We are a small machine shop that builds special machines to order. An army bomb-disposal unit wants a remotely driven tracked rover with a manipulator arm, so that nobody has to walk up to a suspect object.

1. We expect to build three a year. Nothing may need a mould or die of its own, and our own fitters assemble it by hand.
2. With its arm pointing ahead, it passes a 900 mm doorway. Folded, it fits a van bay 1,850 mm long and 1,350 mm high.
3. Four people carry it. It weighs no more than 120 kg ready for use.
4. It drives at 0.6 m/s on the flat, climbs a 25 degree slope with the arm folded, and gets over a 120 mm kerb.
5. On firm, level ground it lifts 5 kg at the arm's full stretch.
6. The fingertips reach the ground 0.9 m ahead of the tracks. At 0.4 m ahead they can also come down on an object from straight above.
7. It grips things up to 130 mm wide with at least 150 N, and can turn them round any number of times.
8. If power fails, neither the arm nor the grip may let go.
9. The operator is out of sight and works by radio, or by network cable where radio must stay off. He needs views ahead, all round and of the grip, also in the dark.
10. One push on a red button on the machine stops every drive while the pictures stay on. Loss of the link also stops it.
11. It works in rain, dust and mud, but isn't submerged.
12. It runs on 24 V, like the unit's other equipment, works for two hours on a charge, and is charged without opening the hull.

## Design

**Loads from the slope, the kerb and the stretched arm**

I budget 90 kg by group, but adding up the pieces gives nearer 104 kg. That is still to be weighed, and I size with the higher figure. On 25 degrees, 1.02 kN of weight needs 431 N, and a tenth for rolling adds 92 N. For a drop off a kerb or a stone in the track I take 5 kN on one wheel, about five times the whole weight. At full stretch, 5 kg acts up to 1.88 m ahead of the shoulder: 92 N m. With the arm's own weight I estimate 305 N m there and 150 N m at the first elbow.

**A narrow tub between raised tracks**

The hull is 380 mm wide, and the machine is 793 mm over the front axles' end screws. A plain track round the front wheel would meet a 120 mm kerb on a face standing at about 84 degrees. A nose roller ahead of and above that wheel gives a run at about 54 degrees.

Sides of 6 mm and a folded 3 mm belly, both 5052, are laser-cut and welded. The deck is routed from 20 mm 6061 plate to 10 mm inside its rim, with pockets down to a 2.5 mm skin. Four handles, two at each end, leave 26 kg to each carrier.

**Keeping track loads off gearboxes and sheet**

Each rear wheel pair is driven by a 35 N m servo. Fourteen track pitches of 50.8 mm at 60 rpm give 0.71 m/s, and 2 × 35/0.113 gives 619 N of pull. A wheel straight on the gearbox would load it with 5 kN × 0.106 m = 530 N m. So the shaft runs in two taper roller bearings of its own. Taken from their mid-planes, the outer one sees 5 × 98.5/33 = 15 kN, against a static rating of 32.5 kN.

The other wheels' axles are turned from 7075. At the flange's foot, 5 kN × 96 mm on 25 mm diameter gives 313 MPa, against about 500 at yield; the corner there is drawn sharp and still needs a radius. Milled posts lead that moment into belly, sides and deck. Sheet covers, bedded in sealant, shut the hollow wheel discs against mud.

**Three links, because the tool's angle matters**

Two links of 0.96 m would give the same stretch, but the tool's angle would then follow from where it has to go: with the fingertips 0.4 m ahead of the tracks and 0.2 m up, it would lean 16 degrees. Three links of 0.66, 0.43 and 0.83 m let it point straight down there, with the fingertips anywhere from 0.14 to 0.28 m up, and they touch the ground at 1.12 m. Down on the ground the shoulder's lower stop allows a straight tool only at about 0.54 m; at 0.4 m it leans 9 degrees. The shoulder sits 100 mm behind the turret's axis, which brings the arm's weight back over the tracks.

**An actuator for the shoulder, gears for the elbows**

The elbows' reducer is rated 178 N m, too little for the shoulder's 305. A ball-screw actuator of 6,000 N fits under the lower link. Stretched forward its lever is 175 mm, which gives 1,050 N m. At the top the lever shrinks to 57 mm and gives about 340 N m, against an estimated 180 with the arm laid back. The price is a sweep of only 90 degrees, from 10 to 100 above level.

An elbow needs 160 degrees, over which an actuator's lever would fall to about a sixth at both ends. Both elbows therefore use one drive: a size 32 strain-wave set of 160:1 behind an 86:76 spur pair. The servo gives 1.8 × 160 × 86/76 × 0.68 = 220 N m, so the reducer's 178 is the limit. Shaft and hubs are steel, and hardened dowels carry the torque on from the hubs.

The box links are milled from 6061 plate in two halves, so the drive is built into one open half and closed with the other. A mould or casting pattern makes no sense for three sets a year.

**A turret that hangs from the deck**

A crossed roller bearing carries the arm. Some 280 N m of tilt loads it with 2 × 280/0.085 = 6.6 kN, against 29.5 kN static. Swinging the stretched arm up to speed in one second needs about 14 N m (40 kg m² × 0.35 rad/s²), and the size 25 strain-wave set is rated 67. Motor, brake and encoder hang below, inside the hull.

**A grip that locks itself and turns endlessly**

A servo turns an M10 screw, whose bronze pusher swings two pairs of levers. From 2,500 N of thrust each finger gets 1,250 × 19.1/130 = 184 N. At 1.5 mm pitch the thread is self-locking. Guide links keep the fingers parallel, and they open to 152 mm.

The forearm parts in the middle for the roll joint. Its servo gives 15 N m, and 5 kg held 200 mm off the axis needs 10. A slip ring feeds the jaw motor, so the turns have no limit. If the upper elbow's peak of 260 N m meets blocked fingers, 325 N puts 325 × 547/66 = 2.7 kN on the front roll bearing, under half its static rating.

**Power, leads and stopping**

A 25.6 V, 40 Ah pack stores 1,024 Wh and is charged through a socket in the rear wall. The stop button opens the contactor's coil circuit and, with a second contact, the drives' safe-torque-off line. The spring brakes then close, while computer, radio and cameras are fed from ahead of the contactor.

One braided harness, 28 mm thick, runs from the deck in a free turn round the turret and up the arm's right side. A hollow turret would protect it better, but motor, brake and encoder fill the axis. At full left turn the loop opens to about the deck's edge, and a track that catches it could wrench the arm while it holds a bomb. So a rail of 3 mm sheet stands on each edge of the deck, 170 mm high: the harness's arch off the lamp box reaches 160, and the lower link at its lowest passes at 200.

A sealed network socket on the lamp box takes the operator's cable. Since the radio's waves can set off a detonator, a hand switch in the deck beside the mast cuts its supply before the machine is started.

**Made in ones and threes**

Plates are laser-cut and reamed, round pieces turned, and blocks milled. Boxes, clamps and the drivers' covers are printed in PA12, so their odd shapes need no tooling. Motors, reducers, bearings, tracks, cameras and all electronics but one power board are bought. Where dowels carry torque, both pieces are reamed together before coating and stay a pair.

**Building and servicing it**

The tub is welded and painted, then takes servos, axles and wheels. Each track goes on with its nose arm loose, and is tensioned from outside. The loaded tray follows, then the deck with the turret drive and the harness's rails, and then the arm, link by link. The battery goes in last, from the left over the harness's rail and down through its own hatch. The deck lifts out after four latches, twelve screws and the leads under it. Each end of the harness unplugs under a lid.

**Check against the brief**

- Three a year, no moulds or dies: met for all that we make; that the rubber track can be had from stock in this size is still to be confirmed. Whether our fitters can build it all by hand is to be tried on the first.
- Doorway: met, 793 of 900 mm. Van bay: met, 1,640 of 1,850 mm long over fingertips and antenna plate, and 1,190 of 1,350 mm high at the arm's camera.
- Mass: met by estimate, about 104 of 120 kg; to be weighed.
- Speed: met, 0.71 m/s against 0.6. Slope: met on torque, 619 N against 523; grip to be tested. Kerb: to be tested.
- 5 kg at full stretch: met at each joint by estimate, with 305 of 1,050 N m at the shoulder and 150 of 178 at the first elbow. The computer keeps the centre of mass 60 mm inside the tracks; whether full stretch allows that must be worked out from the weighed pieces, then tested, on level ground only.
- Ground reach: met, 1.12 m against 0.9. From straight above at 0.4 m: met with the fingertips 0.14 to 0.28 m up, missed for flat things on the ground, where the tool leans 9 degrees. The lower elbow must bend further down, so that the lower link can stand steeper; whether the harness allows it has to be worked out.
- Grip: met for width, 152 of 130 mm, and for endless roll. The 184 N leave out the levers' friction and need 27 percent efficiency from the screw; they must be measured against the 150 N before release.
- Holding without power: met for the grip by the jaw screw, with 3 degrees of lead against about 6 of friction. The brakes must hold 150/181 = 0.83 N m at an elbow servo's output shaft and 180/0.057 = 3.2 kN in the actuator; their ratings have yet to be had from the makers.
- Radio or cable: met. Both are there, and the radio has its own hand switch, since a command could mute it only once the machine is running.
- Views: met, with four cameras. The two lamps on the lamp box point ahead, and alone would leave it dark all round, and at the grip when the arm is turned aside. So the mast's and the arm's cameras have lamps that turn with them. At 100 lm/W the mast's 5 W, in a beam of 60 degrees, give about 24 lux at 5 m; how well that shows things is to be tested. Cameras, network switch and radio draw 43 W, or 3.6 A, from a 12 V rail of 4 A.
- Stop button: met for tracks, arm and grip; the cameras' own small motors stay live. Whether they may is a question for the buyer. On a lost link the computer ramps the drives down after 0.5 s; to be tested.
- Rain and mud: gaskets, sealant and bearing seals; to be tested.
- 24 V and charging in place: met. Two hours allow a mean draw of 512 W; to be tested.

Some weak spots stay open. With the fingers blocked sideways and the turret at its peak, an elbow bearing rated 5.6 kN may see more than that in some poses: 0.3 m from the turret's axis, 170/0.3 × 0.8/0.062 gives 7.3 kN. The turret's driver must limit its torque by pose, or the elbows need stronger bearings. Whether the rails hold the harness loop at full left turn is to be tested. The last 20 degrees of right turn need the arm upright, because of the mast.

I have yet to draw the lower elbow's further bend and the radius on the wheels' axles into the model that follows, and that holds up its release.

design.py (build123d, millimetres) builds the pieces and their assembly, and ends with product, the parts list, where each made piece names the folder of its shop programs. Its other words: bodies: what moves as one, the first standing still; joins: how the copies of a body hold; joints: a tree, each at 0 in the pose drawn; loops: pins that close a linkage; couples: gears, screws, belts and cables; rolls: how it runs on the floor; cables: drawn only; order: each copy with the way it comes from, and how far; show: about six seconds of the product at work; along: threaded on before the wire is fixed; yearly: how many are made in a year; spec: the ratings, loads, sizes and flows of such a product; drives: what moves each axis; tools: tool points with their payload; tolerances: datums, sizes and fits that matter, by piece. Part 1 of 6:

FILE: design.py
"""Tracked ordnance-disposal rover with a turret, a three-link folding arm and a parallel gripper."""

from collections import defaultdict, namedtuple
from contextlib import contextmanager
from functools import cache
from math import acos, atan2, cos, degrees, hypot, pi, radians, sin, sqrt, tan

from build123d import *


# ---------------------------------------------------------------- main sizes
HULL_W, HULL_L = 380, 976
FLOOR_Z, HULL_TOP, CHIN = 80, 268, 67
SIDE_T, BELLY_T, BELLY_R = 6, 3, 5
DECK_Z, DECK_T, RIM_H, RIM_OUT, RIM_GAP = 280, 10, 20, 8, 3.5  # the rim's round inside corners clear the welded tub by 2
AXLE_Z, FRONT_Y, MIDDLE_Y, REAR_Y = 135, -335, 0, 325
NOSE_Y, NOSE_Z, ROLLER_D = -480, 221, 86
TRACK_OUT = 106  # from the hull's side to the middle of the track
FLANGE_D, TREAD_D, WHEEL_W, TRACK_W = 235, 222, 108, 93
TURRET_Y, SHOULDER_BACK, SHOULDER_Z = -80, 100, 477
ELBOW_1 = (660, 15)  # lower elbow, along and above the lower link from the shoulder
ELBOW_2 = (429, 38)  # upper elbow, along and above the middle link from the lower elbow
FOREARM_UP = 82  # forearm's axis above the upper elbow
SLEW, LIFT, FOLD_1, FOLD_2 = 25, 11.6, 141, 140.5

PITCH = {3: 0.5, 4: 0.7, 5: 0.8, 6: 1, 8: 1.25, 10: 1.5, 16: 2, 20: 1.5, 22: 1.5, 28: 1.5}
SEAT, LEAD_IN = 0.02, 0.5  # bearing seats are bored so much under the outer ring (N7); the chamfer on their mouths
EDGE_BREAK = 0.3  # on cut edges that a hand meets
SLOT_REACH, SLOT_PLAY = 1, 0.03  # a dowel's slot runs so far each way, and is so much over the dowel's size
CLEAR = {3: 3.4, 4: 4.5, 5: 5.5, 6: 6.6, 8: 9, 10: 11}
UP, DOWN, PLUS_X, MINUS_X, PLUS_Y, MINUS_Y = (0, 0, 1), (0, 0, -1), (1, 0, 0), (-1, 0, 0), (0, 1, 0), (0, -1, 0)
ON = (Align.CENTER, Align.CENTER, Align.MIN)
CUT = Mode.SUBTRACT


# ---------------------------------------------------------------- features
def polar(r, angle, centre=(0, 0)):
    return centre[0] + r * cos(radians(angle)), centre[1] + r * sin(radians(angle))


def circle_of(d, count, start=0):
    return [polar(d / 2, start + 360 * k / count) for k in range(count)]


def grid(xs, ys):
    return [(x, y) for x in xs for y in ys]


def both(v):
    return -v, v


def at(points, z=0):
    return [(x, y, z) for x, y in points]


def rods(points, d, length, way=UP, mode=Mode.ADD):
    """Cylinders that start at the points and run the given way."""
    with Locations(*[Plane(p, z_dir=way).location for p in points]):
        Cylinder(d / 2, length, align=ON, mode=mode)


def holes(points, d, depth, way=DOWN):
    rods(points, d, depth, way, CUT)


def lead_in(point, d, way):
    with Locations(Plane(point, z_dir=way).location):
        Cone(d / 2 + LEAD_IN, d / 2, LEAD_IN, align=ON, mode=CUT)


def bored_seat(point, d, depth, way=DOWN):
    holes([point], d, depth, way)
    lead_in(point, d, way)


def dowel_holes(points, d, depth, way):
    """Blind and reamed; the drill goes a little deeper."""
    holes(points, d, depth, way)
    holes(points, d - 0.2, depth + 0.5, way)


def slot_ends(place, toward):
    angle = degrees(atan2(toward[1] - place[1], toward[0] - place[0]))
    return [polar(reach, angle, place) for reach in both(SLOT_REACH)]


def dowel_slot(place, toward, width, zs):
    """For the second dowel of a pair: it points at the first, so that their distance may scatter."""
    with BuildSketch(mode=Mode.PRIVATE) as slot:
        SlotCenterPoint(place, slot_ends(place, toward)[1], width)
    prism(slot.sketch, zs, mode=CUT)


def tapped(points, d, depth, way=DOWN):
    """Blind threads, with the core drilled two pitches deeper."""
    holes(points, d, depth, way)
    holes(points, d - PITCH[d], depth + 2 * PITCH[d], way)


def countersunk(points, d, depth, way=DOWN):
    """For ISO 10642 heads."""
    holes(points, CLEAR[d], depth, way)
    with Locations(*[Plane(p, z_dir=way).location for p in points]):
        Cone(1.125 * d, CLEAR[d] / 2, 1.125 * d - CLEAR[d] / 2, align=ON, mode=CUT)


def block(xs, ys, zs, r=0, mode=Mode.ADD):
    """A box between the given limits, its upright edges rounded by r."""
    with BuildSketch(Plane.XY.offset(min(zs)), mode=Mode.PRIVATE) as plan:
        with Locations((sum(xs) / 2, sum(ys) / 2)):
            w, h = abs(xs[1] - xs[0]), abs(ys[1] - ys[0])
            RectangleRounded(w, h, r) if r else Rectangle(w, h)
    extrude(plan.sketch, abs(zs[1] - zs[0]), mode=mode)


def rounded_path(points, close=False):
    """Lines through (x, y) or (x, y, corner radius)."""
    spots, count = [Vector(p[0], p[1]) for p in points], len(points)
    corners = []
    for k, (p, here) in enumerate(zip(points, spots)):
        if len(p) < 3:
            corners.append((here, None, here))
            continue
        back, on = (spots[k - 1] - here).normalized(), (spots[(k + 1) % count] - here).normalized()
        half = acos(back.dot(on)) / 2
        corners.append((here + back * (p[2] / tan(half)), here + (back + on).normalized() * (p[2] / sin(half) - p[2]), here + on * (p[2] / tan(half))))
    edges = []
    for k, (start, middle, end) in enumerate(corners):
        if middle is not None:
            edges.append(Edge.make_three_point_arc(start, middle, end))
        if (close or k < count - 1) and (corners[(k + 1) % count][0] - end).length > 1e-6:
            edges.append(Edge.make_line(end, corners[(k + 1) % count][0]))
    return Wire(edges)


def from_quarter(corners):
    """The outline that is the same about x and about y."""
    half = [(x, -y, r) for x, y, r in corners[::-1]] + corners
    return half + [(-x, -y, r) for x, y, r in half]


def prism(face, zs, plane=Plane.XY, mode=Mode.ADD):
    """Extrudes a face, or an outline of (x, y[, radius]), between two heights over the plane."""
    face = Face(rounded_path(face, True)) if isinstance(face, list) else face
    extrude(plane.offset(min(zs)) * face, abs(zs[1] - zs[0]), dir=plane.z_dir, mode=mode)


def wrap(circles):
    """The outline that runs anticlockwise round (x, y, r); where r is negative it curves inward."""
    touch = []
    for a, b in zip(circles, circles[1:] + circles[:1]):
        normal = degrees(atan2(b[1] - a[1], b[0] - a[0]) - acos((a[2] - b[2]) / hypot(b[0] - a[0], b[1] - a[1])))
        touch.append((normal, polar(a[2], normal, a), polar(b[2], normal, b)))
    edges = []
    for c, (came, _, start), (goes, end, following) in zip(circles, touch[-1:] + touch[:-1], touch):
        turn = (goes - came) % 360 if c[2] > 0 else -((came - goes) % 360)
        edges += [Edge.make_three_point_arc(start, polar(c[2], came + turn / 2, c), end), Edge.make_line(end, following)]
    return Face(Wire(edges))


Profile = namedtuple("Profile", "outer inner")


def profile(start, outer, inner=(), edge=0.5, blend=0):
    """A turned profile as (r, z). outer and inner are steps (diameter, z where it ends); open corners are chamfered. blend: the radius at the foot of each outer step down."""

    def line(steps, sign):
        points, z0 = [], start
        for k, (d, z1) in enumerate(steps):
            ends = []
            for other in (k - 1, k + 1):
                rise = sign * (d - steps[other][0]) / 2 if 0 <= other < len(steps) else 9
                ends.append(min(edge, 0.4 * (z1 - z0)) if d and rise >= 2 * edge else 0)
            r = d / 2
            foot = (r, z0, blend) if blend and sign > 0 and k and steps[k - 1][0] > d else (r, z0)
            points += [(r - sign * ends[0], z0), (r, z0 + ends[0])] if ends[0] else [foot]
            points += [(r, z1 - ends[1]), (r - sign * ends[1], z1)] if ends[1] else [(r, z1)]
            z0 = z1
        return points

    return Profile(line(outer, 1), line(inner or [(0, outer[-1][1])], -1))


def turned(shape, mode=Mode.ADD):
    points = shape.outer + shape.inner[::-1] if isinstance(shape, Profile) else shape
    revolve(Plane.XZ * Face(rounded_path(points, True)), Axis.Z, mode=mode)


def keyseat(d, width, zs):
    """A round-ended seat on the +x side of a shaft, to DIN 6885."""
    with BuildSketch(Plane.YZ.offset(d / 2 - KEYS[width][1]), mode=Mode.PRIVATE) as seat:
        with Locations((0, sum(zs) / 2)):
            SlotOverall(zs[1] - zs[0], width, rotation=90)
    extrude(seat.sketch, width, mode=CUT)


def keyway(d, width, zs):
    block((0, d / 2 + KEYS[width][2]), both(width / 2), zs, mode=CUT)


def gear_face(module, teeth, backlash):
    """Involute teeth, one of them on +x; there are so many that their root lies outside the base circle."""
    r, pressure = module * teeth / 2, radians(20)
    base, tip, root = r * cos(pressure), r + module, r - 1.25 * module

    def half(radius):
        roll = acos(base / radius)
        return degrees(pi / 2 / teeth - backlash / 2 / r + tan(pressure) - pressure - tan(roll) + roll)

    edges = []
    for k in range(teeth):
        mid = 360 * k / teeth
        rising, falling = ([polar(x, mid + s * half(x)) for x in (root, (root + tip) / 2, tip)] for s in (-1, 1))
        edges += [Edge.make_three_point_arc(*rising), Edge.make_line(rising[2], falling[2]), Edge.make_three_point_arc(*falling[::-1]), Edge.make_line(falling[0], polar(root, mid + 360 / teeth - half(root)))]
    return Face(Wire(edges))


# ---------------------------------------------------------------- standard parts
KEYS = {3: (3, 1.8, 1.4), 4: (4, 2.5, 1.8), 5: (5, 3, 2.3), 6: (6, 3.5, 2.8), 8: (7, 4, 3.3)}  # width: height, depth in shaft, depth in hub
CAP_HEADS = {3: (5.5, 3, 2.5), 4: (7, 4, 3), 5: (8.5, 5, 4), 6: (10, 6, 5), 8: (13, 8, 6)}  # ISO 4762: across, high, key
BUTTON_HEADS = {3: (5.7, 1.65, 2), 4: (7.6, 2.2, 2.5), 5: (9.5, 2.75, 3), 6: (10.5, 3.3, 4), 8: (14, 4.4, 5), 10: (17.5, 5.5, 6)}  # ISO 7380
HEX_HEADS = {8: (13, 5.3)}  # ISO 4017: across flats, high
NUTS = {"ISO10511 M4": (4, 7, 3.2, 1.8), "ISO7040 M6": (6, 10, 5.2, 1.8), "ISO4032 M6": (6, 10, 5.2), "ISO4035 M10": (10, 16, 5), "ISO4032 M16": (16, 24, 14.8)}
BEARINGS = {"6001": (12, 28, 8, 17.1), "6003": (17, 35, 10, 22.8), "6004": (20, 42, 12, 27), "6005": (25, 47, 12, 32), "6204": (20, 47, 14, 28.6), "6805": (25, 37, 7, 28.8), "16005": (25, 47, 8, 32), "3001": (12, 28, 12, 17.1)}
TAPER_BORE, TAPER_D, TAPER_W, TAPER_CUP_W, TAPER_RACE_D, TAPER_ANGLE, TAPER_RIBS = 25, 47, 15, 11.5, 37.4, 16, (31, 37)  # taper roller bearing 32005, ISO 355
CIRCLIPS = {12: (11.5, 1, 1.3), 20: (19, 1.2, 1.95)}  # DIN 471: groove, thick, mean width


def socket(af, top, depth):
    prism([polar(af / sqrt(3), 60 * k) for k in range(6)], (top - depth, top), mode=CUT)


@cache
def make_cap_screw(d, length):
    across, high, key = CAP_HEADS[d]
    with BuildPart() as screw:
        turned([(0, -length), (0.38 * d, -length), (d / 2, 0.12 * d - length), (d / 2, 0), (across / 2, 0), (across / 2, 0.9 * high), (0.45 * across, high), (0, high)])
        socket(key, high, 0.55 * high)
    return screw.part


@cache
def make_button_screw(d, length):
    across, high, key = BUTTON_HEADS[d]
    with BuildPart() as screw:
        turned([(0, -length), (0.38 * d, -length), (d / 2, 0.12 * d - length), (d / 2, 0), (across / 2, 0), (across / 2, 0.15 * high), (0.43 * across, 0.6 * high), (0.65 * key, high), (0, high)])
        socket(key, high, 0.6 * high)
    return screw.part


@cache
def make_hex_screw(d, length):
    af, high = HEX_HEADS[d]
    with BuildPart() as screw:
        prism([polar(af / sqrt(3), 60 * k) for k in range(6)], (0, high))
        turned([(0, 0), (af / 2, 0), (0.6 * af, 0.07 * af), (0.6 * af, high - 0.07 * af), (af / 2, high), (0, high)], Mode.INTERSECT)
        turned([(0, -length), (0.42 * d, -length), (d / 2, 0.08 * d - length), (d / 2, 0), (0, 0)])
    return screw.part


@cache
def make_countersunk_screw(d, length):
    with BuildPart() as screw:
        turned([(0, -length), (0.4 * d, -length), (d / 2, 0.1 * d - length), (d / 2, -0.62 * d), (1.12 * d, 0), (0, 0)])
        socket(BUTTON_HEADS[d][2], 0, 0.4 * d)
    return screw.part


@cache
def make_tapping_screw(d, length):
    with BuildPart() as screw:
        turned([(0, -length), (0.1 * d, -length), (d / 2, 0.8 * d - length), (d / 2, 0), (0.95 * d, 0), (0.95 * d, 0.4 * d), (0.5 * d, 0.8 * d), (0, 0.8 * d)])
        block(both(0.45 * d), both(0.3), (0.4 * d, d), mode=CUT)
        block(both(0.3), both(0.45 * d), (0.4 * d, d), mode=CUT)
    return screw.part


@cache
def make_set_screw(d, length):
    with BuildPart() as screw:
        turned([(0, -length), (0.3 * d, -length), (d / 2, 0.2 * d - length), (d / 2, 0), (0, 0)])
        socket(d / 2, 0, d / 2)
    return screw.part


@cache
def make_nut(d, af, high, collar=0):
    with BuildPart() as nut:
        prism([polar(af / sqrt(3), 60 * k) for k in range(6)], (0, high))
        turned([(d / 2, 0), (af / 2, 0), (0.6 * af, 0.07 * af), (0.6 * af, high - 0.07 * af), (af / 2, high), (d / 2, high)], Mode.INTERSECT)
        if collar:
            turned([(d / 2, high), (0.47 * af, high), (0.4 * af, high + collar), (d / 2, high + collar)])
    return nut.part


@cache
def make_ring(bore, across, high):
    """Washers, plain spacers, ring nuts, seals, dowels and bearing rings."""
    with BuildPart() as ring:
        turned([(bore / 2, 0), (across / 2, 0), (across / 2, high), (bore / 2, high)])
    return ring.part


def make_hardened_dowel(d, length):
    """Ground to p6, which is tight in a reamed hole."""
    return make_ring(0, d + 0.02, length)


@cache
def make_spring_pin(d, length):
    """ISO 8752, as it sits in its hole; its slot faces +x."""
    wall = d / 5
    with BuildPart() as pin:
        turned([(d / 2 - wall, 0), (d / 2 - wall / 2, 0), (d / 2, wall), (d / 2, length - wall), (d / 2 - wall / 2, length), (d / 2 - wall, length)])
        block((0, d), both(0.06 * d), (0, length), mode=CUT)
    return pin.part


def make_inner_ring(size):
    bore, _, width, shoulder = BEARINGS[size]
    return make_ring(bore, shoulder, width)


@cache
def make_outer_ring(size):
    _, across, width, shoulder = BEARINGS[size]
    r, lip = across / 2, across / 2 - (shoulder - BEARINGS[size][0]) / 2
    with BuildPart() as ring:  # with its balls and seals
        turned([(shoulder / 2 + 0.05, 0.3), (lip, 0.3), (lip, 0), (r, 0), (r, width), (lip, width), (lip, width - 0.3), (shoulder / 2 + 0.05, width - 0.3)])
    return ring.part


def taper_race(z, play=0):
    """A point of the cup's raceway, as (r, z); the cup's back lies on z = 0."""
    return TAPER_RACE_D / 2 + z * tan(radians(TAPER_ANGLE)) - play, z


@cache
def make_taper_cup():
    with BuildPart() as cup:
        turned([taper_race(0), (TAPER_D / 2, 0), (TAPER_D / 2, TAPER_CUP_W), taper_race(TAPER_CUP_W)])
    return cup.part


@cache
def make_taper_cone():  # with its rollers and cage
    small, large = (d / 2 for d in TAPER_RIBS)
    first, last = (taper_race(z, 0.05) for z in (1, TAPER_CUP_W + 1))
    with BuildPart() as cone:
        turned([(TAPER_BORE / 2, 0), (small, 0), (small, first[1]), first, last, (large, last[1]), (large, TAPER_W), (TAPER_BORE / 2, TAPER_W)])
    return cone.part


@cache
def make_circlip(shaft):
    groove, thick, width = CIRCLIPS[shaft]
    r, lug = groove / 2, width / 2 + 1.2
    with BuildPart() as clip:
        with BuildSketch():
            with Locations((-width / 3, 0)):
                Circle(r + width)
            with Locations(*grid([r + 0.7 * width], both(1.5 * lug))):
                Circle(lug)
                Circle(0.4 * lug, mode=CUT)
            Circle(r, mode=CUT)
            with Locations((r, 0)):
                Rectangle(6 * lug, 1.1 * lug, mode=CUT)
        extrude(amount=thick)
    return clip.part


@cache
def make_threaded_rod(d, length):
    return plain_turned(profile(-length, [(d, 0)]))


@cache
def make_key(width, length):
    with BuildPart() as key:
        with BuildSketch(Plane.YZ):
            SlotOverall(length, width, rotation=90)
        extrude(amount=KEYS[width][0])
    return key.part


# ---------------------------------------------------------------- slewing bearing, strain wave set and frameless motor, as sold
SLEW_D = 55  # bore
SLEW_OD = 120  # outer diameter
SLEW_B = 15  # width
SLEW_PITCH = 85  # rollers' circle
SLEW_ROLLER = 6.0  # roller diameter, about
SLEW_N = 8  # holes in each ring
SLEW_PCI = 65  # inner ring's holes' circle
SLEW_TH = 5  # inner ring's thread, right through
SLEW_PCO = 105  # outer ring's holes' circle
SLEW_HOLE = 5.5  # outer ring's screw hole
SLEW_HEAD = 9.5  # counterbore diameter
SLEW_SINK = 5.4  # counterbore depth


def make_slew_outer_ring():
    p, h, c = SLEW_PITCH / 2, SLEW_ROLLER * 0.707, SLEW_B / 2
    with BuildPart() as ring:
        with BuildSketch(Plane.XZ):
            with BuildLine():  # the V is the rollers' track
                Polyline((p + 0.25, 0), (SLEW_OD / 2, 0), (SLEW_OD / 2, SLEW_B), (p + 0.25, SLEW_B), (p + 0.25, c + h), (p + 0.25 + h, c), (p + 0.25, c - h), close=True)
            make_face()
        revolve(axis=Axis.Z)
        chamfer(ring.edges().filter_by(GeomType.CIRCLE).group_by(SortBy.RADIUS)[-1], SLEW_B * 0.05)
        with Locations((0, 0, SLEW_B)):
            with PolarLocations(SLEW_PCO / 2, SLEW_N):
                CounterBoreHole(SLEW_HOLE / 2, SLEW_HEAD / 2, SLEW_SINK)
    return ring.part


def make_slew_inner_ring():
    p, h, c = SLEW_PITCH / 2, SLEW_ROLLER * 0.707, SLEW_B / 2
    with BuildPart() as ring:
        with BuildSketch(Plane.XZ):
            with BuildLine():  # the row of crossed rollers is drawn as one ridge on this ring
                Polyline((SLEW_D / 2, 0), (p - 0.25, 0), (p - 0.25, c - h), (p, c - h), (p + h, c), (p, c + h), (p - 0.25, c + h), (p - 0.25, SLEW_B), (SLEW_D / 2, SLEW_B), close=True)
            make_face()
        revolve(axis=Axis.Z)
        chamfer(ring.edges().filter_by(GeomType.CIRCLE).group_by(SortBy.RADIUS)[0], SLEW_B * 0.05)
        with PolarLocations(SLEW_PCI / 2, SLEW_N):
            Cylinder(SLEW_TH / 2, 2 * SLEW_B, mode=Mode.SUBTRACT)  # tapped through
    return ring.part


# Circular spline: across (h7), wide, bolt circle, holes. Size of all screws and pins. Teeth's pitch diameter.
# Cup: depth behind the spline; its boss's diameter, thickness, bore (H7) and circle of eight screws and four pins.
Cup = namedtuple("Cup", "od w pcd n screw pd deep boss floor bore boss_pcd")
TURRET_CUP = Cup(85, 10, 75, 12, 4, 63.5, 21.8, 40, 5.3, 20, 30)  # size 25
ELBOW_CUP = Cup(110, 14, 100, 16, 5, 81.3, 23.8, 52, 6.8, 26, 40)  # size 32
CUP_RATIO = 160
WAVE_HUB, WAVE_HUB_UP, WAVE_BORE, WAVE_KEY, WAVE_SET = 25.1, 5.2, 11, 4, 4  # the turret's wave generator: hub, its height over the spline, bore, key and set screws
PLUG_UP, PLUG_SEAT, PLUG_BOLTS = 1, 10, circle_of(48, 4, 45)  # the elbows' hollow one: height over the spline, depth of its seat for 6805 bearings, M3 threads


def boss_bolts(cup):
    return circle_of(cup.boss_pcd, 8)


def boss_dowels(cup, hand=1):
    """hand -1: as seen from the cup's back."""
    return circle_of(cup.boss_pcd, 4, hand * 22.5)


@cache
def make_circular_spline(cup):
    with BuildPart() as ring:
        turned(profile(0, [(cup.od, cup.w)], [(1.002 * cup.pd, cup.w)]))  # its fine teeth are drawn as a smooth face
        holes(at(circle_of(cup.pcd, cup.n)), CLEAR[cup.screw], cup.w, UP)
    return ring.part


@cache
def make_flexspline(cup):
    r, t = 0.4965 * cup.pd, 0.012 * cup.pd  # outside radius and wall
    low, b = -cup.deep, cup.boss / 2
    with BuildPart() as spline:
        turned([(cup.bore / 2, low), (b, low), (b, low + t / 2), (r - 4 * t, low + t / 2), (r - t / 2, low + 4 * t), (r - t / 2, -t), (r, 0), (r, cup.w), (r - 1.5 * t, cup.w),
                (r - 1.5 * t, low + 4.5 * t), (r - 4.5 * t, low + 1.5 * t), (b, low + 1.5 * t), (b, low + cup.floor), (cup.bore / 2, low + cup.floor)])
        holes(at(boss_bolts(cup), low), CLEAR[cup.screw], cup.floor, UP)
        holes(at(boss_dowels(cup), low), cup.screw, cup.floor, UP)
    return spline.part


def wave_plug(cup):
    """The cam in its thin ball bearing; the ellipse, a few tenths, isn't drawn."""
    ball, mid = 0.07 * cup.pd, 0.41 * cup.pd
    rods([(0, 0, 0)], 0.95 * cup.pd, cup.w - 0.3)
    turned([(mid - 0.4 * ball, cup.w / 2), (mid + 0.4 * ball, cup.w / 2), (mid + 0.4 * ball, cup.w), (mid - 0.4 * ball, cup.w)], CUT)
    with Locations((0, 0, cup.w / 2)):
        with PolarLocations(mid, 23):
            Sphere(ball / 2)


@cache
def make_wave_generator():
    top, set_z = TURRET_CUP.w + WAVE_HUB_UP, TURRET_CUP.w + WAVE_HUB_UP / 2
    with BuildPart() as plug:
        wave_plug(TURRET_CUP)
        rods([(0, 0, 0)], WAVE_HUB, top)
        holes([(0, 0, top)], WAVE_BORE, top)
        block(both(WAVE_KEY / 2), (0, WAVE_BORE / 2 + KEYS[WAVE_KEY][2]), (0, top), mode=CUT)
        for way in (MINUS_Y, PLUS_X):
            holes([(0, 0, set_z)], WAVE_SET, WAVE_HUB / 2, way)
    return plug.part


@cache
def make_elbow_wave_generator():
    top = ELBOW_CUP.w + PLUG_UP
    with BuildPart() as plug:
        wave_plug(ELBOW_CUP)
        rods([(0, 0, 0)], 56, top)
        bored_seat((0, 0, top), BEARINGS["6805"][1], PLUG_SEAT)
        holes([(0, 0, top)], 33.5, top)
        holes(at(PLUG_BOLTS, top), 3, 8)
    return plug.part


MOTOR_OD = 50  # stator's outer diameter
MOTOR_STACK = 26  # length of the lamination stack
MOTOR_LEN = 34  # stator's length over both end windings
MOTOR_GAP_D = 35  # stator's inner diameter
MOTOR_GAP = 0.6  # air gap between rotor and stator
MOTOR_BORE = 26  # rotor's bore
MOTOR_RIM = 1.6  # bare rim on the stack's end faces, outside the windings
MOTOR_SLOTS = 18  # stator slots
MOTOR_POLES = 20  # rotor poles
MOTOR_HALL = 3  # Hall sensors, hung from a board over the upper windings down to the rotor's magnets; 0 if none
MOTOR_BOARD = 2.5  # height that the sensor board adds at +z
MOTOR_WIRE = 1.4  # phase lead's outer diameter


def make_motor_stack():
    with BuildPart() as stack:
        with Locations((0, 0, MOTOR_STACK / 2)):
            Cylinder(MOTOR_OD / 2, MOTOR_STACK)
            Cylinder(MOTOR_GAP_D / 2, MOTOR_STACK, mode=Mode.SUBTRACT)
        with Locations((0, 0, MOTOR_STACK / 2)):
            with PolarLocations(MOTOR_GAP_D / 2, MOTOR_SLOTS):
                Box(2.4, 1.2, MOTOR_STACK, mode=Mode.SUBTRACT)  # slot mouths between the teeth
    return stack.part


def make_motor_windings():
    tall = (MOTOR_LEN - MOTOR_STACK) / 2
    outer, inner = MOTOR_OD / 2 - MOTOR_RIM, MOTOR_GAP_D / 2 + 1.3
    with BuildPart() as windings:
        for z in (-tall / 2, MOTOR_STACK + tall / 2):
            with Locations((0, 0, z)):
                Cylinder(outer, tall)
                Cylinder(inner, tall, mode=Mode.SUBTRACT)
        ends = windings.edges().filter_by(GeomType.CIRCLE).group_by(Axis.Z)
        chamfer(ends[0] + ends[-1], tall * 0.3)
        for z in (-tall, MOTOR_STACK + tall):
            with Locations((0, 0, z)):
                with PolarLocations((outer + inner) / 2, MOTOR_SLOTS):
                    Box(outer - inner + 2, 0.5 + MOTOR_OD / 150, tall * 1.5, mode=Mode.SUBTRACT)  # between the coils
    return windings.part


def make_motor_rotor():
    outer = MOTOR_GAP_D / 2 - MOTOR_GAP
    with BuildPart() as rotor:
        with Locations((0, 0, MOTOR_STACK / 2)):
            Cylinder(outer, MOTOR_STACK + 4)  # the magnets stand 2 mm out at each end
            Cylinder(MOTOR_BORE / 2, MOTOR_STACK + 4, mode=Mode.SUBTRACT)
            with PolarLocations(outer, MOTOR_POLES):
                Box((outer - MOTOR_BORE / 2) * 1.1, 0.5, MOTOR_STACK + 4, mode=Mode.SUBTRACT)  # between the magnets
    return rotor.part


def make_motor_leads():
    top = (MOTOR_LEN + MOTOR_STACK) / 2
    mid = (MOTOR_OD / 2 - MOTOR_RIM + MOTOR_GAP_D / 2 + 1.3) / 2
    with BuildPart() as leads:
        for k in (-1, 0, 1):  # three phases; the first 15 mm of about 300
            with Locations(Location((0, 0, 0), (0, 0, 180 + (k + 0.5) * 360 / MOTOR_SLOTS)) * Location((mid, 0, top + 7.5))):
                Cylinder(MOTOR_WIRE / 2, 15)
        if MOTOR_HALL:
            with BuildPart(mode=Mode.ADD):
                with Locations((0, 0, top + 0.6)):
                    Cylinder(mid + 2, 1.2)
                    Cylinder(MOTOR_GAP_D / 2 + 0.4, 1.2, mode=Mode.SUBTRACT)
                    Box(MOTOR_OD, MOTOR_OD, 9, align=(Align.MAX, Align.CENTER, Align.CENTER), mode=Mode.SUBTRACT)
                for k in (-1, 0, 1):  # the sensors reach down beside the magnets' ends, 120 electrical degrees apart
                    with Locations(Location((0, 0, 0), (0, 0, k * 240 / MOTOR_POLES)) * Location((MOTOR_GAP_D / 2 + 0.65, 0, MOTOR_STACK + 0.2))):
                        Box(1, 2.8, top + 0.8 - MOTOR_STACK, align=(Align.CENTER, Align.CENTER, Align.MIN))
                for k in (-2, -1, 0, 1, 2):
                    with Locations((mid, k * 1.4, top + MOTOR_BOARD / 2)):
                        Box(1.2, 1.2, MOTOR_BOARD)  # pads of the five thin sensor leads
    return leads.part


# ---------------------------------------------------------------- hull
HALF_W, HALF_L = HULL_W / 2, HULL_L / 2
INSIDE_W = HULL_W - 2 * SIDE_T
RAIL_X, RAIL_W, RAIL_H, RAIL_YS = 100, 15, 10, (-400, 250)
RAIL_TOP = FLOOR_Z + BELLY_T + RAIL_H
BEAM_YS, BEAM_W, BEAM_H, BEAM_TAPS = (TURRET_Y - 88, TURRET_Y + 88), 15, 35, (-155, -95, 95, 155)
BEAM_WINDOWS = (-125, -64, -32, 0, 32, 64, 125)
DECK_UNDER = DECK_Z - DECK_T
BEAM_BOLT_ZS = (DECK_UNDER - 28, DECK_UNDER - 16)
REAR_STRUT_Y, REAR_STRUT_Z, REAR_STRUT_W, REAR_STRUT_H, REAR_STRUT_TAP_ZS = REAR_Y + 60, AXLE_Z + 28, 12, 25, both(6)  # the rear strut, just behind the track servos
REAR_STRUT_BOLTS = [(REAR_STRUT_Y, REAR_STRUT_Z + z) for z in REAR_STRUT_TAP_ZS]
SERVO_PILOT, SERVO_BOLTS = 70, circle_of(96, 4, 45)
ROD_ANGLE = degrees(atan2(NOSE_Z - AXLE_Z, NOSE_Y - FRONT_Y))
ROD_SPAN = hypot(NOSE_Z - AXLE_Z, NOSE_Y - FRONT_Y)
ARM_SLOTS, ARM_T = (45, 90), 10  # the nose arm's slots, back from the nose axle
HANDLE_X, HANDLE_Z, HANDLE_SPAN, GRIP_UP, GRIP_IN, STANDOFF = 119, 223, 92, 94, 7, 36  # the grips stand clear of the deck and its catches as it is lifted
FOOT_HOLES = grid(both(7), both(8.5))
LATCH_DOWN, LATCH_HOLES = 13, grid(both(15), both(11))
BACKING_HOLES = [(side * HANDLE_SPAN / 2 + x, y) for side in both(1) for x, y in FOOT_HOLES] + [(x, y - LATCH_DOWN) for x, y in LATCH_HOLES]
WINDOW_Z, WINDOW_W, WINDOW_H, WINDOW_HOLES, SOCKET_HOLE = 216, 56, 62, grid(both(49), both(26)), 20.5
TRAY_W, TRAY_YS, TRAY_T, TRAY_BOLTS = 310, (-400, 40), 4, grid(both(RAIL_X), (-392, -238, -100))
BATTERY_Y, BATTERY, BATTERY_EAR = 146, (260, 170, 165), 95
BATTERY_BOLTS = grid(both(RAIL_X), both(BATTERY_EAR))
DRAIN_AT, DRAIN_HOLE = (0, 290), 13
POST_W, POST_DEEP, POST_LEG, POST_FLOOR, POST_FOOT, POST_PAD, POST_BOLT_XS = 44, 28, 5, 6, 88 - AXLE_Z, 12, both(10)  # heights are from the axle
FRONT_POST_TOP, MIDDLE_POST_TOP, POST_BOLT_IN = DECK_UNDER - AXLE_Z, DECK_UNDER - BEAM_H - 1 - AXLE_Z, 14
MIDDLE_POST_BOLTS = grid(POST_BOLT_XS, [MIDDLE_POST_TOP - 10])
FRONT_POST_BOLTS = [(side * (INSIDE_W / 2 - POST_BOLT_IN), FRONT_Y + y) for side in both(1) for y in POST_BOLT_XS]  # in the deck


def tub_outline(inset):
    """The hull's section, as (y, z)."""
    r, slope = BELLY_R + BELLY_T - inset, inset * tan(radians(22.5))
    half = [(HALF_L - inset, HULL_TOP), (HALF_L - inset, FLOOR_Z + CHIN + slope, r), (HALF_L - CHIN - slope, FLOOR_Z + inset, r)]
    return half + [(-p[0], *p[1:]) for p in half[::-1]]


@cache
def make_hull_side():
    with BuildPart() as side:
        prism(tub_outline(0), (0, SIDE_T))
        holes(at([(FRONT_Y, AXLE_Z), (MIDDLE_Y, AXLE_Z)]), 16, SIDE_T, UP)
        holes(at([(REAR_Y, AXLE_Z)]), SERVO_PILOT, SIDE_T, UP)
        holes(at([(REAR_Y + y, AXLE_Z + z) for y, z in SERVO_BOLTS] + grid(BEAM_YS, BEAM_BOLT_ZS)), CLEAR[6], SIDE_T, UP)
        holes(at([(MIDDLE_Y + y, AXLE_Z + z) for y, z in MIDDLE_POST_BOLTS] + REAR_STRUT_BOLTS), CLEAR[6], SIDE_T, UP)
        holes(at([polar(-back, ROD_ANGLE, (NOSE_Y, NOSE_Z)) for back in ARM_SLOTS]), CLEAR[8], SIDE_T, UP)
    return side.part


@cache
def make_belly():
    with BuildPart() as belly:
        prism(tub_outline(0) + tub_outline(BELLY_T)[::-1], both(INSIDE_W / 2), Plane.YZ)
        for end in both(1):
            holes([(side * HANDLE_X + x, end * HALF_L, HANDLE_Z + z) for side in both(1) for x, z in BACKING_HOLES], CLEAR[4], BELLY_T, (0, -end, 0))
        holes([(x, -HALF_L, WINDOW_Z + z) for x, z in WINDOW_HOLES], CLEAR[4], BELLY_T, PLUS_Y)
        holes([(0, HALF_L, WINDOW_Z)], SOCKET_HOLE, BELLY_T, MINUS_Y)  # for the charging socket
        holes(at([DRAIN_AT], FLOOR_Z), DRAIN_HOLE, BELLY_T, UP)
        block(both(WINDOW_W / 2), (-HALF_L, BELLY_T - HALF_L), (WINDOW_Z - WINDOW_H / 2, WINDOW_Z + WINDOW_H / 2), mode=CUT)
        nose = belly.faces().sort_by(Axis.Y)[0]
        chamfer(nose.inner_wires().sort_by(SortBy.LENGTH)[-1].edges(), EDGE_BREAK)  # the window's edge, filed by hand in the flat
    return belly.part


@cache
def make_floor_rail():
    with BuildPart() as rail:
        block(both(RAIL_W / 2), RAIL_YS, (-RAIL_H, 0))
        holes([(0, y, 0) for x, y in TRAY_BOLTS if x > 0], 5, RAIL_H)
        holes([(0, BATTERY_Y + y, 0) for y in both(BATTERY_EAR)], 6, RAIL_H)
    return rail.part


@cache
def make_cross_member():
    with BuildPart() as beam:
        block(both(INSIDE_W / 2 - 0.1), both(BEAM_W / 2), (-BEAM_H, 0))
        tapped([(x, 0, 0) for x in BEAM_TAPS], 6, 12)
        holes([(x, BEAM_W / 2, -BEAM_H / 2) for x in BEAM_WINDOWS], 22, BEAM_W, MINUS_Y)
        for end in both(1):
            tapped([(end * (INSIDE_W / 2 - 0.1), 0, z - DECK_UNDER) for z in BEAM_BOLT_ZS], 6, 13, (-end, 0, 0))
    return beam.part


@cache
def make_rear_strut():  # props the hull's sides: with the belly it takes the drive wheels' moments
    half = INSIDE_W / 2 - 0.1
    with BuildPart() as strut:
        block(both(half), both(REAR_STRUT_W / 2), both(REAR_STRUT_H / 2))
        for end in both(1):
            tapped([(end * half, 0, z) for z in REAR_STRUT_TAP_ZS], 6, 13, (-end, 0, 0))
    return strut.part


def axle_post(top, channel_top, window_top):
    """A channel that the axle's nut draws against the hull's side, on z = 0. It leads the wheel's moment to the belly and the deck, 5 kN on a wheel giving 200 MPa in its legs."""
    inside = both(POST_W / 2 - POST_LEG)
    block(both(POST_W / 2), (POST_FOOT, top), (-POST_DEEP, 0))
    block(inside, (POST_FOOT - 10, channel_top), (-POST_DEEP, -POST_FLOOR), 6.5, CUT)
    block(both(13), (30, window_top), (-POST_FLOOR, 0), 6.5, CUT)
    holes([(0, 0, 0)], 16, POST_FLOOR)


@cache
def make_front_post():  # screwed to the deck
    with BuildPart() as post:
        axle_post(FRONT_POST_TOP, FRONT_POST_TOP - POST_PAD, FRONT_POST_TOP - 24)
        holes([(x, FRONT_POST_TOP, -POST_BOLT_IN) for x in POST_BOLT_XS], 6, POST_PAD + 1, MINUS_Y)
    return post.part


@cache
def make_middle_post():  # screwed to the side, just under the cross member
    with BuildPart() as post:
        axle_post(MIDDLE_POST_TOP, MIDDLE_POST_TOP - 20, MIDDLE_POST_TOP - 28)
        block(both(POST_W / 2 - POST_LEG), (0, MIDDLE_POST_TOP), (-POST_DEEP, -POST_PAD), mode=CUT)
        holes(at(MIDDLE_POST_BOLTS), 6, POST_PAD)
    return post.part


LAMP_BOX_Y, LAMP_BOX, LAMP_BOX_BOLTS, HARNESS_D, HARNESS_EXIT = -362, (204, 124, 88), grid(both(70), both(68)), 28, (20, 25)
LEAD_HOLE, LEAD_HOLE_D, TETHER_AT = (73, LAMP_BOX_Y + 26), 22, (72, 20)
HARNESS_HEADING, HARNESS_LEAN, HARNESS_HOLE, PLUG_BACK = 127, 30, 40, 30  # it leaves the lid leaning back and to the right; its plug stands under the lid
PLUG_AT, PLUG_CUT_OUT, PLUG_SCREWS, PLUG_TAIL = polar(-PLUG_BACK, HARNESS_HEADING, HARNESS_EXIT), (66, 35), grid(both(41.5), both(16)), 18
MAST_AT, MAST_BOLTS = (-110, 445), circle_of(68, 4, 45)
CONTROL_OUTLINE = [(55, 272), (150, 272), (150, 458), (-62, 458), (-62, 392), (55, 392)]  # leaves 48 for the fingers at the rear handle
CONTROL_BOLTS, CONTROL_H, LID_T, STOP_AT, MONITOR_AT = [(63, 280), (142, 280), (142, 450), (-54, 450), (-54, 400), (63, 384)], 42, 3, (102, 362), (12, 425)
HATCH, HATCH_T, HATCH_LEDGE, HATCH_SEAL, SEAL_T, FOAM_T = (306, 250), 3, 12, 6, 2, 3  # the screws bear on the ledge; the seal lies a step lower, inside it
FRONT_HATCH_Y, HATCH_BOLTS = -336, grid(both(147), (-100, 0, 100)) + grid(both(60), both(119))
HATCH_YS, DECK_HANDLE_YS = (FRONT_HATCH_Y, BATTERY_Y), (132, 244)
SLEW_LET_IN, SLEW_OUTER_BOLTS, SLEW_INNER_BOLTS = 2, circle_of(SLEW_PCO, SLEW_N), circle_of(SLEW_PCI, SLEW_N)
TURRET_HOLE, TURRET_BOLTS, DECK_CORNER = 128, circle_of(144, 8, 22.5), 10
CATCH_HOLES = both(5)
DECK_SKIN = 2.5
RADIO_SWITCH_AT = (-115, 345)  # in the deck's skin, beside the mast
HARNESS_RAIL_Y, HARNESS_RAIL_L, HARNESS_RAIL_H, HARNESS_RAIL_T = -30, 600, 170, 3  # 10 higher than the harness's arch off the lamp box, and 30 under the lowest lower link
HARNESS_RAIL_BOLTS = grid((-288, -96, 96, 288), [-DECK_T / 2])
DECK_HALF_POCKETS = [((157, 182), (-476, FRONT_Y - 23)), ((157, 182), (FRONT_Y + 23, -211)), ((2, 182), (-207, -179)), ((90, 182), (-157, -3)), ((157, 182), (19, 135)), ((157, 182), (139, 273)), ((2, 90), (287, 377)), ((94, 182), (287, 377))]
DECK_POCKETS = [((side * inner, side * outer), ys) for side in both(1) for (inner, outer), ys in DECK_HALF_POCKETS] + [(xs, (391, 478)) for xs in ((-182, -152), (-44, 42), (46, 132), (152, 182))]


def hatch_outline(inset, zs, mode=Mode.ADD, y=0):
    half = HATCH[1] / 2 - inset
    block(both(HATCH[0] / 2 - inset), (y - half, y + half), zs, 8, mode)


@cache
def make_deck():
    with BuildPart() as deck:
        block(both(HALF_W + RIM_OUT), both(HALF_L + RIM_OUT), (-RIM_H, 0))
        chamfer(deck.edges().filter_by(Axis.Z), DECK_CORNER)
        block(both(HALF_W + RIM_GAP), both(HALF_L + RIM_GAP), (-RIM_H, -DECK_T), 6.5, CUT)
        for xs, ys in DECK_POCKETS:
            block(xs, ys, (-DECK_T, -DECK_SKIN), 12, CUT)
        holes([(0, TURRET_Y, 0)], TURRET_HOLE, DECK_T)
        holes([(x, TURRET_Y + y, 0) for x, y in TURRET_BOLTS], 6, DECK_T)
        holes(at(grid(BEAM_TAPS, BEAM_YS) + FRONT_POST_BOLTS), CLEAR[6], DECK_T)
        for y in HATCH_YS:
            hatch_outline(-0.4, (-HATCH_T, 0), CUT, y)
            hatch_outline(HATCH_LEDGE, (-HATCH_T - SEAL_T, 0), CUT, y)
            hatch_outline(HATCH_LEDGE + HATCH_SEAL, (-DECK_T, 0), CUT, y)
        holes([(x, middle + y, 0) for middle in HATCH_YS for x, y in HATCH_BOLTS] + at(CONTROL_BOLTS), 4, DECK_T)
        holes([(MAST_AT[0] + x, MAST_AT[1] + y, 0) for x, y in MAST_BOLTS], 6, DECK_T)
        holes([(*STOP_AT, 0)], 50, DECK_T)
        holes([(*MAST_AT, 0)], 18, DECK_T)
        for end in both(1):
            tapped([(side * HANDLE_X + x, end * (HALF_L + RIM_OUT), -DECK_T / 2) for side in both(1) for x in CATCH_HOLES], 3, 8, (0, -end, 0))
            tapped([(end * (HALF_W + RIM_OUT), HARNESS_RAIL_Y + y, z) for y, z in HARNESS_RAIL_BOLTS], 4, 8, (-end, 0, 0))
        holes([(*RADIO_SWITCH_AT, 0)], 22.3, DECK_T)
    return deck.part


@cache
def make_harness_rail():  # keeps the harness's loop off the tracks; y is up from the deck's top
    with BuildPart() as rail:
        block(both(HARNESS_RAIL_L / 2), (2 - RIM_H, HARNESS_RAIL_H), (0, HARNESS_RAIL_T), 8)
        for x in range(-240, 241, 96):
            block((x - 36, x + 36), (20, HARNESS_RAIL_H - 20), (0, HARNESS_RAIL_T), 8, CUT)
        chamfer(rail.edges().filter_by(Axis.Z, reverse=True), EDGE_BREAK)
        holes(at(HARNESS_RAIL_BOLTS), CLEAR[4], HARNESS_RAIL_T, UP)
    return rail.part


@cache
def make_radio_switch():
    with BuildPart() as switch:
        turned(profile(-36, [(18, -16), (22, 0), (28, 3)]))
        block(both(10), both(3), (3, 14), 2)
    return switch.part


@cache
def make_deck_gasket():  # squeezed by a third when the deck is down on the cross members
    with BuildPart() as gasket:
        block(both(HALF_W), both(HALF_L), (0, FOAM_T))
        block(both(INSIDE_W / 2), both(HALF_L - SIDE_T), (0, FOAM_T), mode=CUT)
    return gasket.part


def hatch():
    """A flush plate with countersunk holes."""
    hatch_outline(0, (-HATCH_T, 0))
    countersunk(at(HATCH_BOLTS), 4, HATCH_T)


@cache
def make_battery_hatch():
    with BuildPart() as plate:
        hatch()
        holes([(0, y - BATTERY_Y, 0) for y in DECK_HANDLE_YS], CLEAR[6], HATCH_T)
    return plate.part


@cache
def make_front_hatch():  # over fuses, boards and computer
    with BuildPart() as plate:
        hatch()
        holes([(x, LAMP_BOX_Y - FRONT_HATCH_Y + y, 0) for x, y in LAMP_BOX_BOLTS], 4.8, HATCH_T)
        holes([(LEAD_HOLE[0], LEAD_HOLE[1] - FRONT_HATCH_Y, 0)], LEAD_HOLE_D, HATCH_T)
        socket_face = Plane((PLUG_AT[0], PLUG_AT[1] + LAMP_BOX_Y - FRONT_HATCH_Y, 0), x_dir=polar(1, HARNESS_HEADING))
        prism(from_quarter([(PLUG_CUT_OUT[0] / 2, PLUG_CUT_OUT[1] / 2, 2)]), (-HATCH_T, 0), socket_face, CUT)
        holes([socket_face.from_local_coords(p) for p in PLUG_SCREWS], 4.8, HATCH_T)
    return plate.part


@cache
def make_hatch_gasket():  # squeezed by a third when the hatch is down on its ledge
    with BuildPart() as gasket:
        hatch_outline(HATCH_LEDGE + 0.3, (0, FOAM_T))
        hatch_outline(HATCH_LEDGE + HATCH_SEAL, (0, FOAM_T), CUT)
    return gasket.part


@cache
def make_handle_block():
    with BuildPart() as spacer:
        block(both(14), both(16), (0, STANDOFF), 1)
        holes(at(FOOT_HOLES), CLEAR[4], STANDOFF, UP)
    return spacer.part


def handle_arm(side):
    """Its foot lies on z = 0, and its straight edge is on that side."""
    with BuildPart() as arm:
        front = [(-14, -16), (14, -16), (14, 16), (10, 20, 5), (10, GRIP_UP + 13), (0, GRIP_UP + 13), (0, 76, 10), (-10, 60, 10), (-10, 20, 5), (-14, 16)]
        prism([(side * p[0], *p[1:]) for p in front], (-20, 6))
        prism([(-16, 6), (-16, 0), (20.5, 0, 4.2), (20.5, -8), (70, -8, 10), (GRIP_UP - 5.4, -20, 13), (GRIP_UP + 13, -20, 13), (GRIP_UP + 13, 6, 13)], both(14), Plane.YZ, Mode.INTERSECT)
        holes(at(FOOT_HOLES, 6), CLEAR[4], 6)
        holes([(side * 10, GRIP_UP, -GRIP_IN)], CLEAR[8], 10, (-side, 0, 0))
    return arm.part


@cache
def make_right_handle_arm():
    return handle_arm(1)


@cache
def make_left_handle_arm():
    return handle_arm(-1)


HANDLE_GRIP = profile(0, [(22, HANDLE_SPAN)], [(8, 14), (6.8, 17), (0, HANDLE_SPAN - 17), (6.8, HANDLE_SPAN - 14), (8, HANDLE_SPAN)])


@cache
def make_handle_grip():
    with BuildPart() as grip:
        turned(HANDLE_GRIP)
    return grip.part


@cache
def make_handle_backing():
    with BuildPart() as plate:
        block(both(60), (-31, 16), (-4, 0), 3)
        holes(at(BACKING_HOLES), 4, 4)
    return plate.part


LATCH_BAR = (44, 12.5)  # where the bail lies in the catch: up and out from the latch's base
LATCH_RIVET = (-7, 8, 14)


def latch_tang(side, mode=Mode.ADD):
    """Where the lever runs on inside its grip."""
    block((side * 5.5, side * 7.5), (-34, -20), (18, 20), mode=mode)


@cache
def make_latch_base():
    with BuildPart() as base:
        block(both(20), both(16), (0, 2), 3)
        for side in both(1):
            prism([(-6, 2), (14, 2), (14, 18, 4), (3, 18, 4)], (side * 5, side * 7), Plane.YZ)
        holes(at(LATCH_HOLES, 2), CLEAR[4], 2)
        holes([LATCH_RIVET], 4, 14, PLUS_X)
    return base.part

@cache
def make_latch_lever():
    with BuildPart() as lever:
        prism([(13, 7, 3), (13, 17, 3), (-20, 22), (-20, 16), (-10, 9)], both(5), Plane.YZ)
        block(both(3), (-22, -9), (5, 25), mode=CUT)
        for side in both(1):
            block((side * 5, side * 8), (-20, -12), (16, 21))
            latch_tang(side)
        rods([LATCH_RIVET], 4, 14, PLUS_X)
    return lever.part


@cache
def make_latch_grip():
    with BuildPart() as grip:
        prism([(-8.5, -20), (-10, -43, 7), (10, -43, 7), (8.5, -20), (3.5, -20), (5, -38, 3), (-5, -38, 3), (-3.5, -20)], (16, 22))
        for side in both(1):
            latch_tang(side, CUT)
    return grip.part


@cache
def make_latch_bail():
    with BuildPart() as bail:
        for side in both(1):
            rods([(side * 5, -5, LATCH_BAR[1])], 5, 6, (side, 0, 0))
            rods([(side * 9, -6, LATCH_BAR[1])], 3.5, LATCH_BAR[0] + 6, PLUS_Y)
        rods([(-11, *LATCH_BAR)], 4, 22, PLUS_X)
    return bail.part


@cache
def make_latch_catch():
    up, out = LATCH_BAR
    top = DECK_Z - HANDLE_Z + LATCH_DOWN
    with BuildPart() as catch:
        prism([(top, RIM_OUT), (top, RIM_OUT + 2), (up - 2, RIM_OUT + 2), (up - 2, out + 2.5), (up + 1, out + 2.5), (up + 1, out + 4.5), (up - 4, out + 4.5, 2), (up - 4, RIM_OUT, 2)], both(7), Plane.YZ)
        block(both(9), (top - DECK_T, top), (RIM_OUT, RIM_OUT + 2))
        holes([(x, top - DECK_T / 2, RIM_OUT + 2) for x in CATCH_HOLES], CLEAR[3], 2)
    return catch.part


CAMERA_HOLES = grid(both(17), [0])


@cache
def make_board_camera():
    with BuildPart() as camera:
        block(both(22), both(17), (0, 4), 3)
        block(both(13), both(15), (4, 14), 3)
        turned([(0, 14), (10, 14), (10, 22), (7, 22), (6, 20), (0, 21)])
        holes(at(CAMERA_HOLES, 4), 3.2, 4)
    return camera.part


def hood_seal(inset, zs, mode=Mode.ADD):
    frame = [rounded_path(from_quarter([(x, y, 4)]), True) for x, y in ((41 - inset, 41 - inset), (35 + inset, 35 + inset))]
    prism(Face(frame[0], frame[1:]), zs, mode=mode)


@cache
def make_hood_gasket():
    with BuildPart() as gasket:
        hood_seal(0, (0, FOAM_T))
    return gasket.part


@cache
def make_nose_hood():
    with BuildPart() as hood:
        block(both(55), both(43), (-10, 0), 4)
        hood_seal(-0.3, (-SEAL_T, 0), CUT)
        block(both(34), both(34), (-36, 0), 4)
        block(both(31), both(32), (-2, 0), mode=CUT)  # seat of the pane
        block(both(WINDOW_W / 2), both(WINDOW_H / 2 - 2), (-28, 0), 2, CUT)
        holes(at(WINDOW_HOLES), 3.4, 10)
        holes(at(CAMERA_HOLES, -28), 2.3, 8)
        holes([(0, 0, -28)], 10, 8)
    return hood.part


@cache
def make_nose_pane():
    with BuildPart() as pane:
        block(both(30.7), both(31.7), (-2, 0), 1)
    return pane.part


# ---------------------------------------------------------------- running gear; z points out from the hull
GROOVE = 32  # between a wheel's two discs, for the guide lugs
DISC_FACE, RECESS_D, RECESS_Z, HUB_END = WHEEL_W / 2, 176, 42, 46
WHEEL_HUB_D, HUB_STEP, DISC_WALL, TREAD_WALL, COVER_T = 52, 4, 2, 3, 1.5  # behind the web a hub is a step smaller
COVER_D, COVER_LAND, COVER_POST, COVER_SCREWS = 219, 2, 7, circle_of(154, 8)  # the screws' heads lie inside the guide lugs' path
SPROCKET_T, SPROCKET_TEETH, DRIVE_HUB_D, DRIVE_BOLTS = 12, 14, 72, circle_of(54, 4, 22.5)
DRIVE_RECESS_D, DRIVE_STEP_D, DRIVE_FACE_HOLES, DRIVE_HUB_POCKETS = 210, 124, circle_of(186, 4, 22.5), circle_of(50, 4, 67.5)
DISC_BACK, HOLLOW_R, RECESS_CONE = GROOVE / 2 + COVER_T, TREAD_D / 2 - TREAD_WALL, DISC_FACE - HUB_END


def disc_profile(start, hub, bore, recess, cone):
    outer, inner = profile(start, [(hub - HUB_STEP, GROOVE / 2), (TREAD_D, TRACK_W / 2 + 1), (FLANGE_D, DISC_FACE)], [(bore, HUB_END), (recess, DISC_FACE)])
    return Profile(outer, inner[:-3] + [(recess / 2 - cone, HUB_END), (recess / 2, DISC_FACE)])


WHEEL_DISC = disc_profile(0, WHEEL_HUB_D, 42 - SEAT, RECESS_D, RECESS_CONE)
DRIVE_DISC = disc_profile(SPROCKET_T / 2, DRIVE_HUB_D, 25, DRIVE_RECESS_D, 0)


def terraces(*steps, start):
    """Cuts a round recess from the height start: steps are (radius, floor), outward; the last radius is its rim."""
    floor = [(r, z) for (inner, z), (outer, _) in zip(steps, steps[1:]) for r in (inner, outer)]
    turned([(steps[0][0], start), *floor, (steps[-1][0], start)], CUT)


def disc_hollow(hub, floor, *further):
    """The hollow, the rebate in which its cover lies flush, and the posts that the cover is screwed to."""
    terraces((hub - HUB_STEP / 2, DISC_BACK), (hub - HUB_STEP / 2 + COVER_LAND, floor), *further, (HOLLOW_R, DISC_BACK), (COVER_D / 2 + 0.3, None), start=GROOVE / 2)
    rods(at(COVER_SCREWS, DISC_BACK), COVER_POST, RECESS_Z - DISC_BACK)
    tapped(at(COVER_SCREWS, DISC_BACK), 3, 7.5, UP)


@cache
def make_wheel_disc():
    hub, rim = WHEEL_HUB_D / 2, RECESS_D / 2 - RECESS_CONE
    with BuildPart() as disc:
        turned(WHEEL_DISC)
        terraces((hub, RECESS_Z), (rim, None), start=HUB_END)
        disc_hollow(hub, RECESS_Z - DISC_WALL, (rim + DISC_WALL, HUB_END - 1), (rim + 6, HUB_END + 3), (RECESS_D / 2 + 1, DISC_FACE - DISC_WALL))
    return disc.part


@cache
def make_drive_disc():
    hub, step, outer_face = DRIVE_HUB_D / 2, DRIVE_STEP_D / 2, RECESS_Z + 2
    with BuildPart() as disc:
        turned(DRIVE_DISC)
        terraces((hub, RECESS_Z), (step, outer_face), (DRIVE_RECESS_D / 2, None), start=HUB_END)
        disc_hollow(hub, RECESS_Z - DISC_WALL, (step + DISC_WALL, outer_face - DISC_WALL))
        rods(at(DRIVE_FACE_HOLES, outer_face), 10, 7, DOWN)  # bosses keep these holes out of the hollow
        holes(at(DRIVE_FACE_HOLES, outer_face), 5.5, 3.5)
        keyway(25, 8, (0, HUB_END))
        holes(at(DRIVE_BOLTS, HUB_END), CLEAR[6], HUB_END)
        holes(at(DRIVE_BOLTS, HUB_END), 11, 10)
        holes(at(DRIVE_HUB_POCKETS, HUB_END), 5.5, 3.5)
        holes(at(DRIVE_HUB_POCKETS), 14, HUB_END - 7, UP)
    return disc.part


def disc_cover(hub):
    """Shuts the hollow against mud, and guides the track's lugs."""
    with BuildPart() as cover:
        turned(profile(GROOVE / 2, [(COVER_D, DISC_BACK)], [(hub - HUB_STEP + 0.5, DISC_BACK)], 0))
        holes(at(COVER_SCREWS, DISC_BACK), CLEAR[3], COVER_T)
    return cover.part


@cache
def make_wheel_cover():
    return disc_cover(WHEEL_HUB_D)


@cache
def make_drive_cover():
    return disc_cover(DRIVE_HUB_D)


@cache
def make_sprocket():
    step, tip = 360 / SPROCKET_TEETH, TREAD_D / 2
    with BuildPart() as sprocket:
        tooth = [(tip - 17, -0.29 * step, 6.5), (tip, -0.14 * step, 3), (tip, 0.14 * step, 3), (tip - 17, 0.29 * step, 6.5)]
        prism([(*polar(r, k * step + a), corner) for k in range(SPROCKET_TEETH) for r, a, corner in tooth], both(SPROCKET_T / 2))
        with BuildSketch() as windows:
            Circle(tip - 26)
            Circle(DRIVE_HUB_D / 2 + 1, mode=CUT)
            with PolarLocations(tip / 2, SPROCKET_TEETH // 2):
                Rectangle(tip, 10, mode=CUT)
            fillet(windows.vertices(), 7)
        extrude(amount=SPROCKET_T, both=True, mode=CUT)
        holes([(0, 0, SPROCKET_T / 2)], 25, SPROCKET_T)
        keyway(25, 8, both(SPROCKET_T / 2))
        holes(at(DRIVE_BOLTS + [(x, -y) for x, y in DRIVE_BOLTS], SPROCKET_T / 2), 6, SPROCKET_T)
    return sprocket.part


SLEEVE_END = HUB_END - BEARINGS["6004"][2]
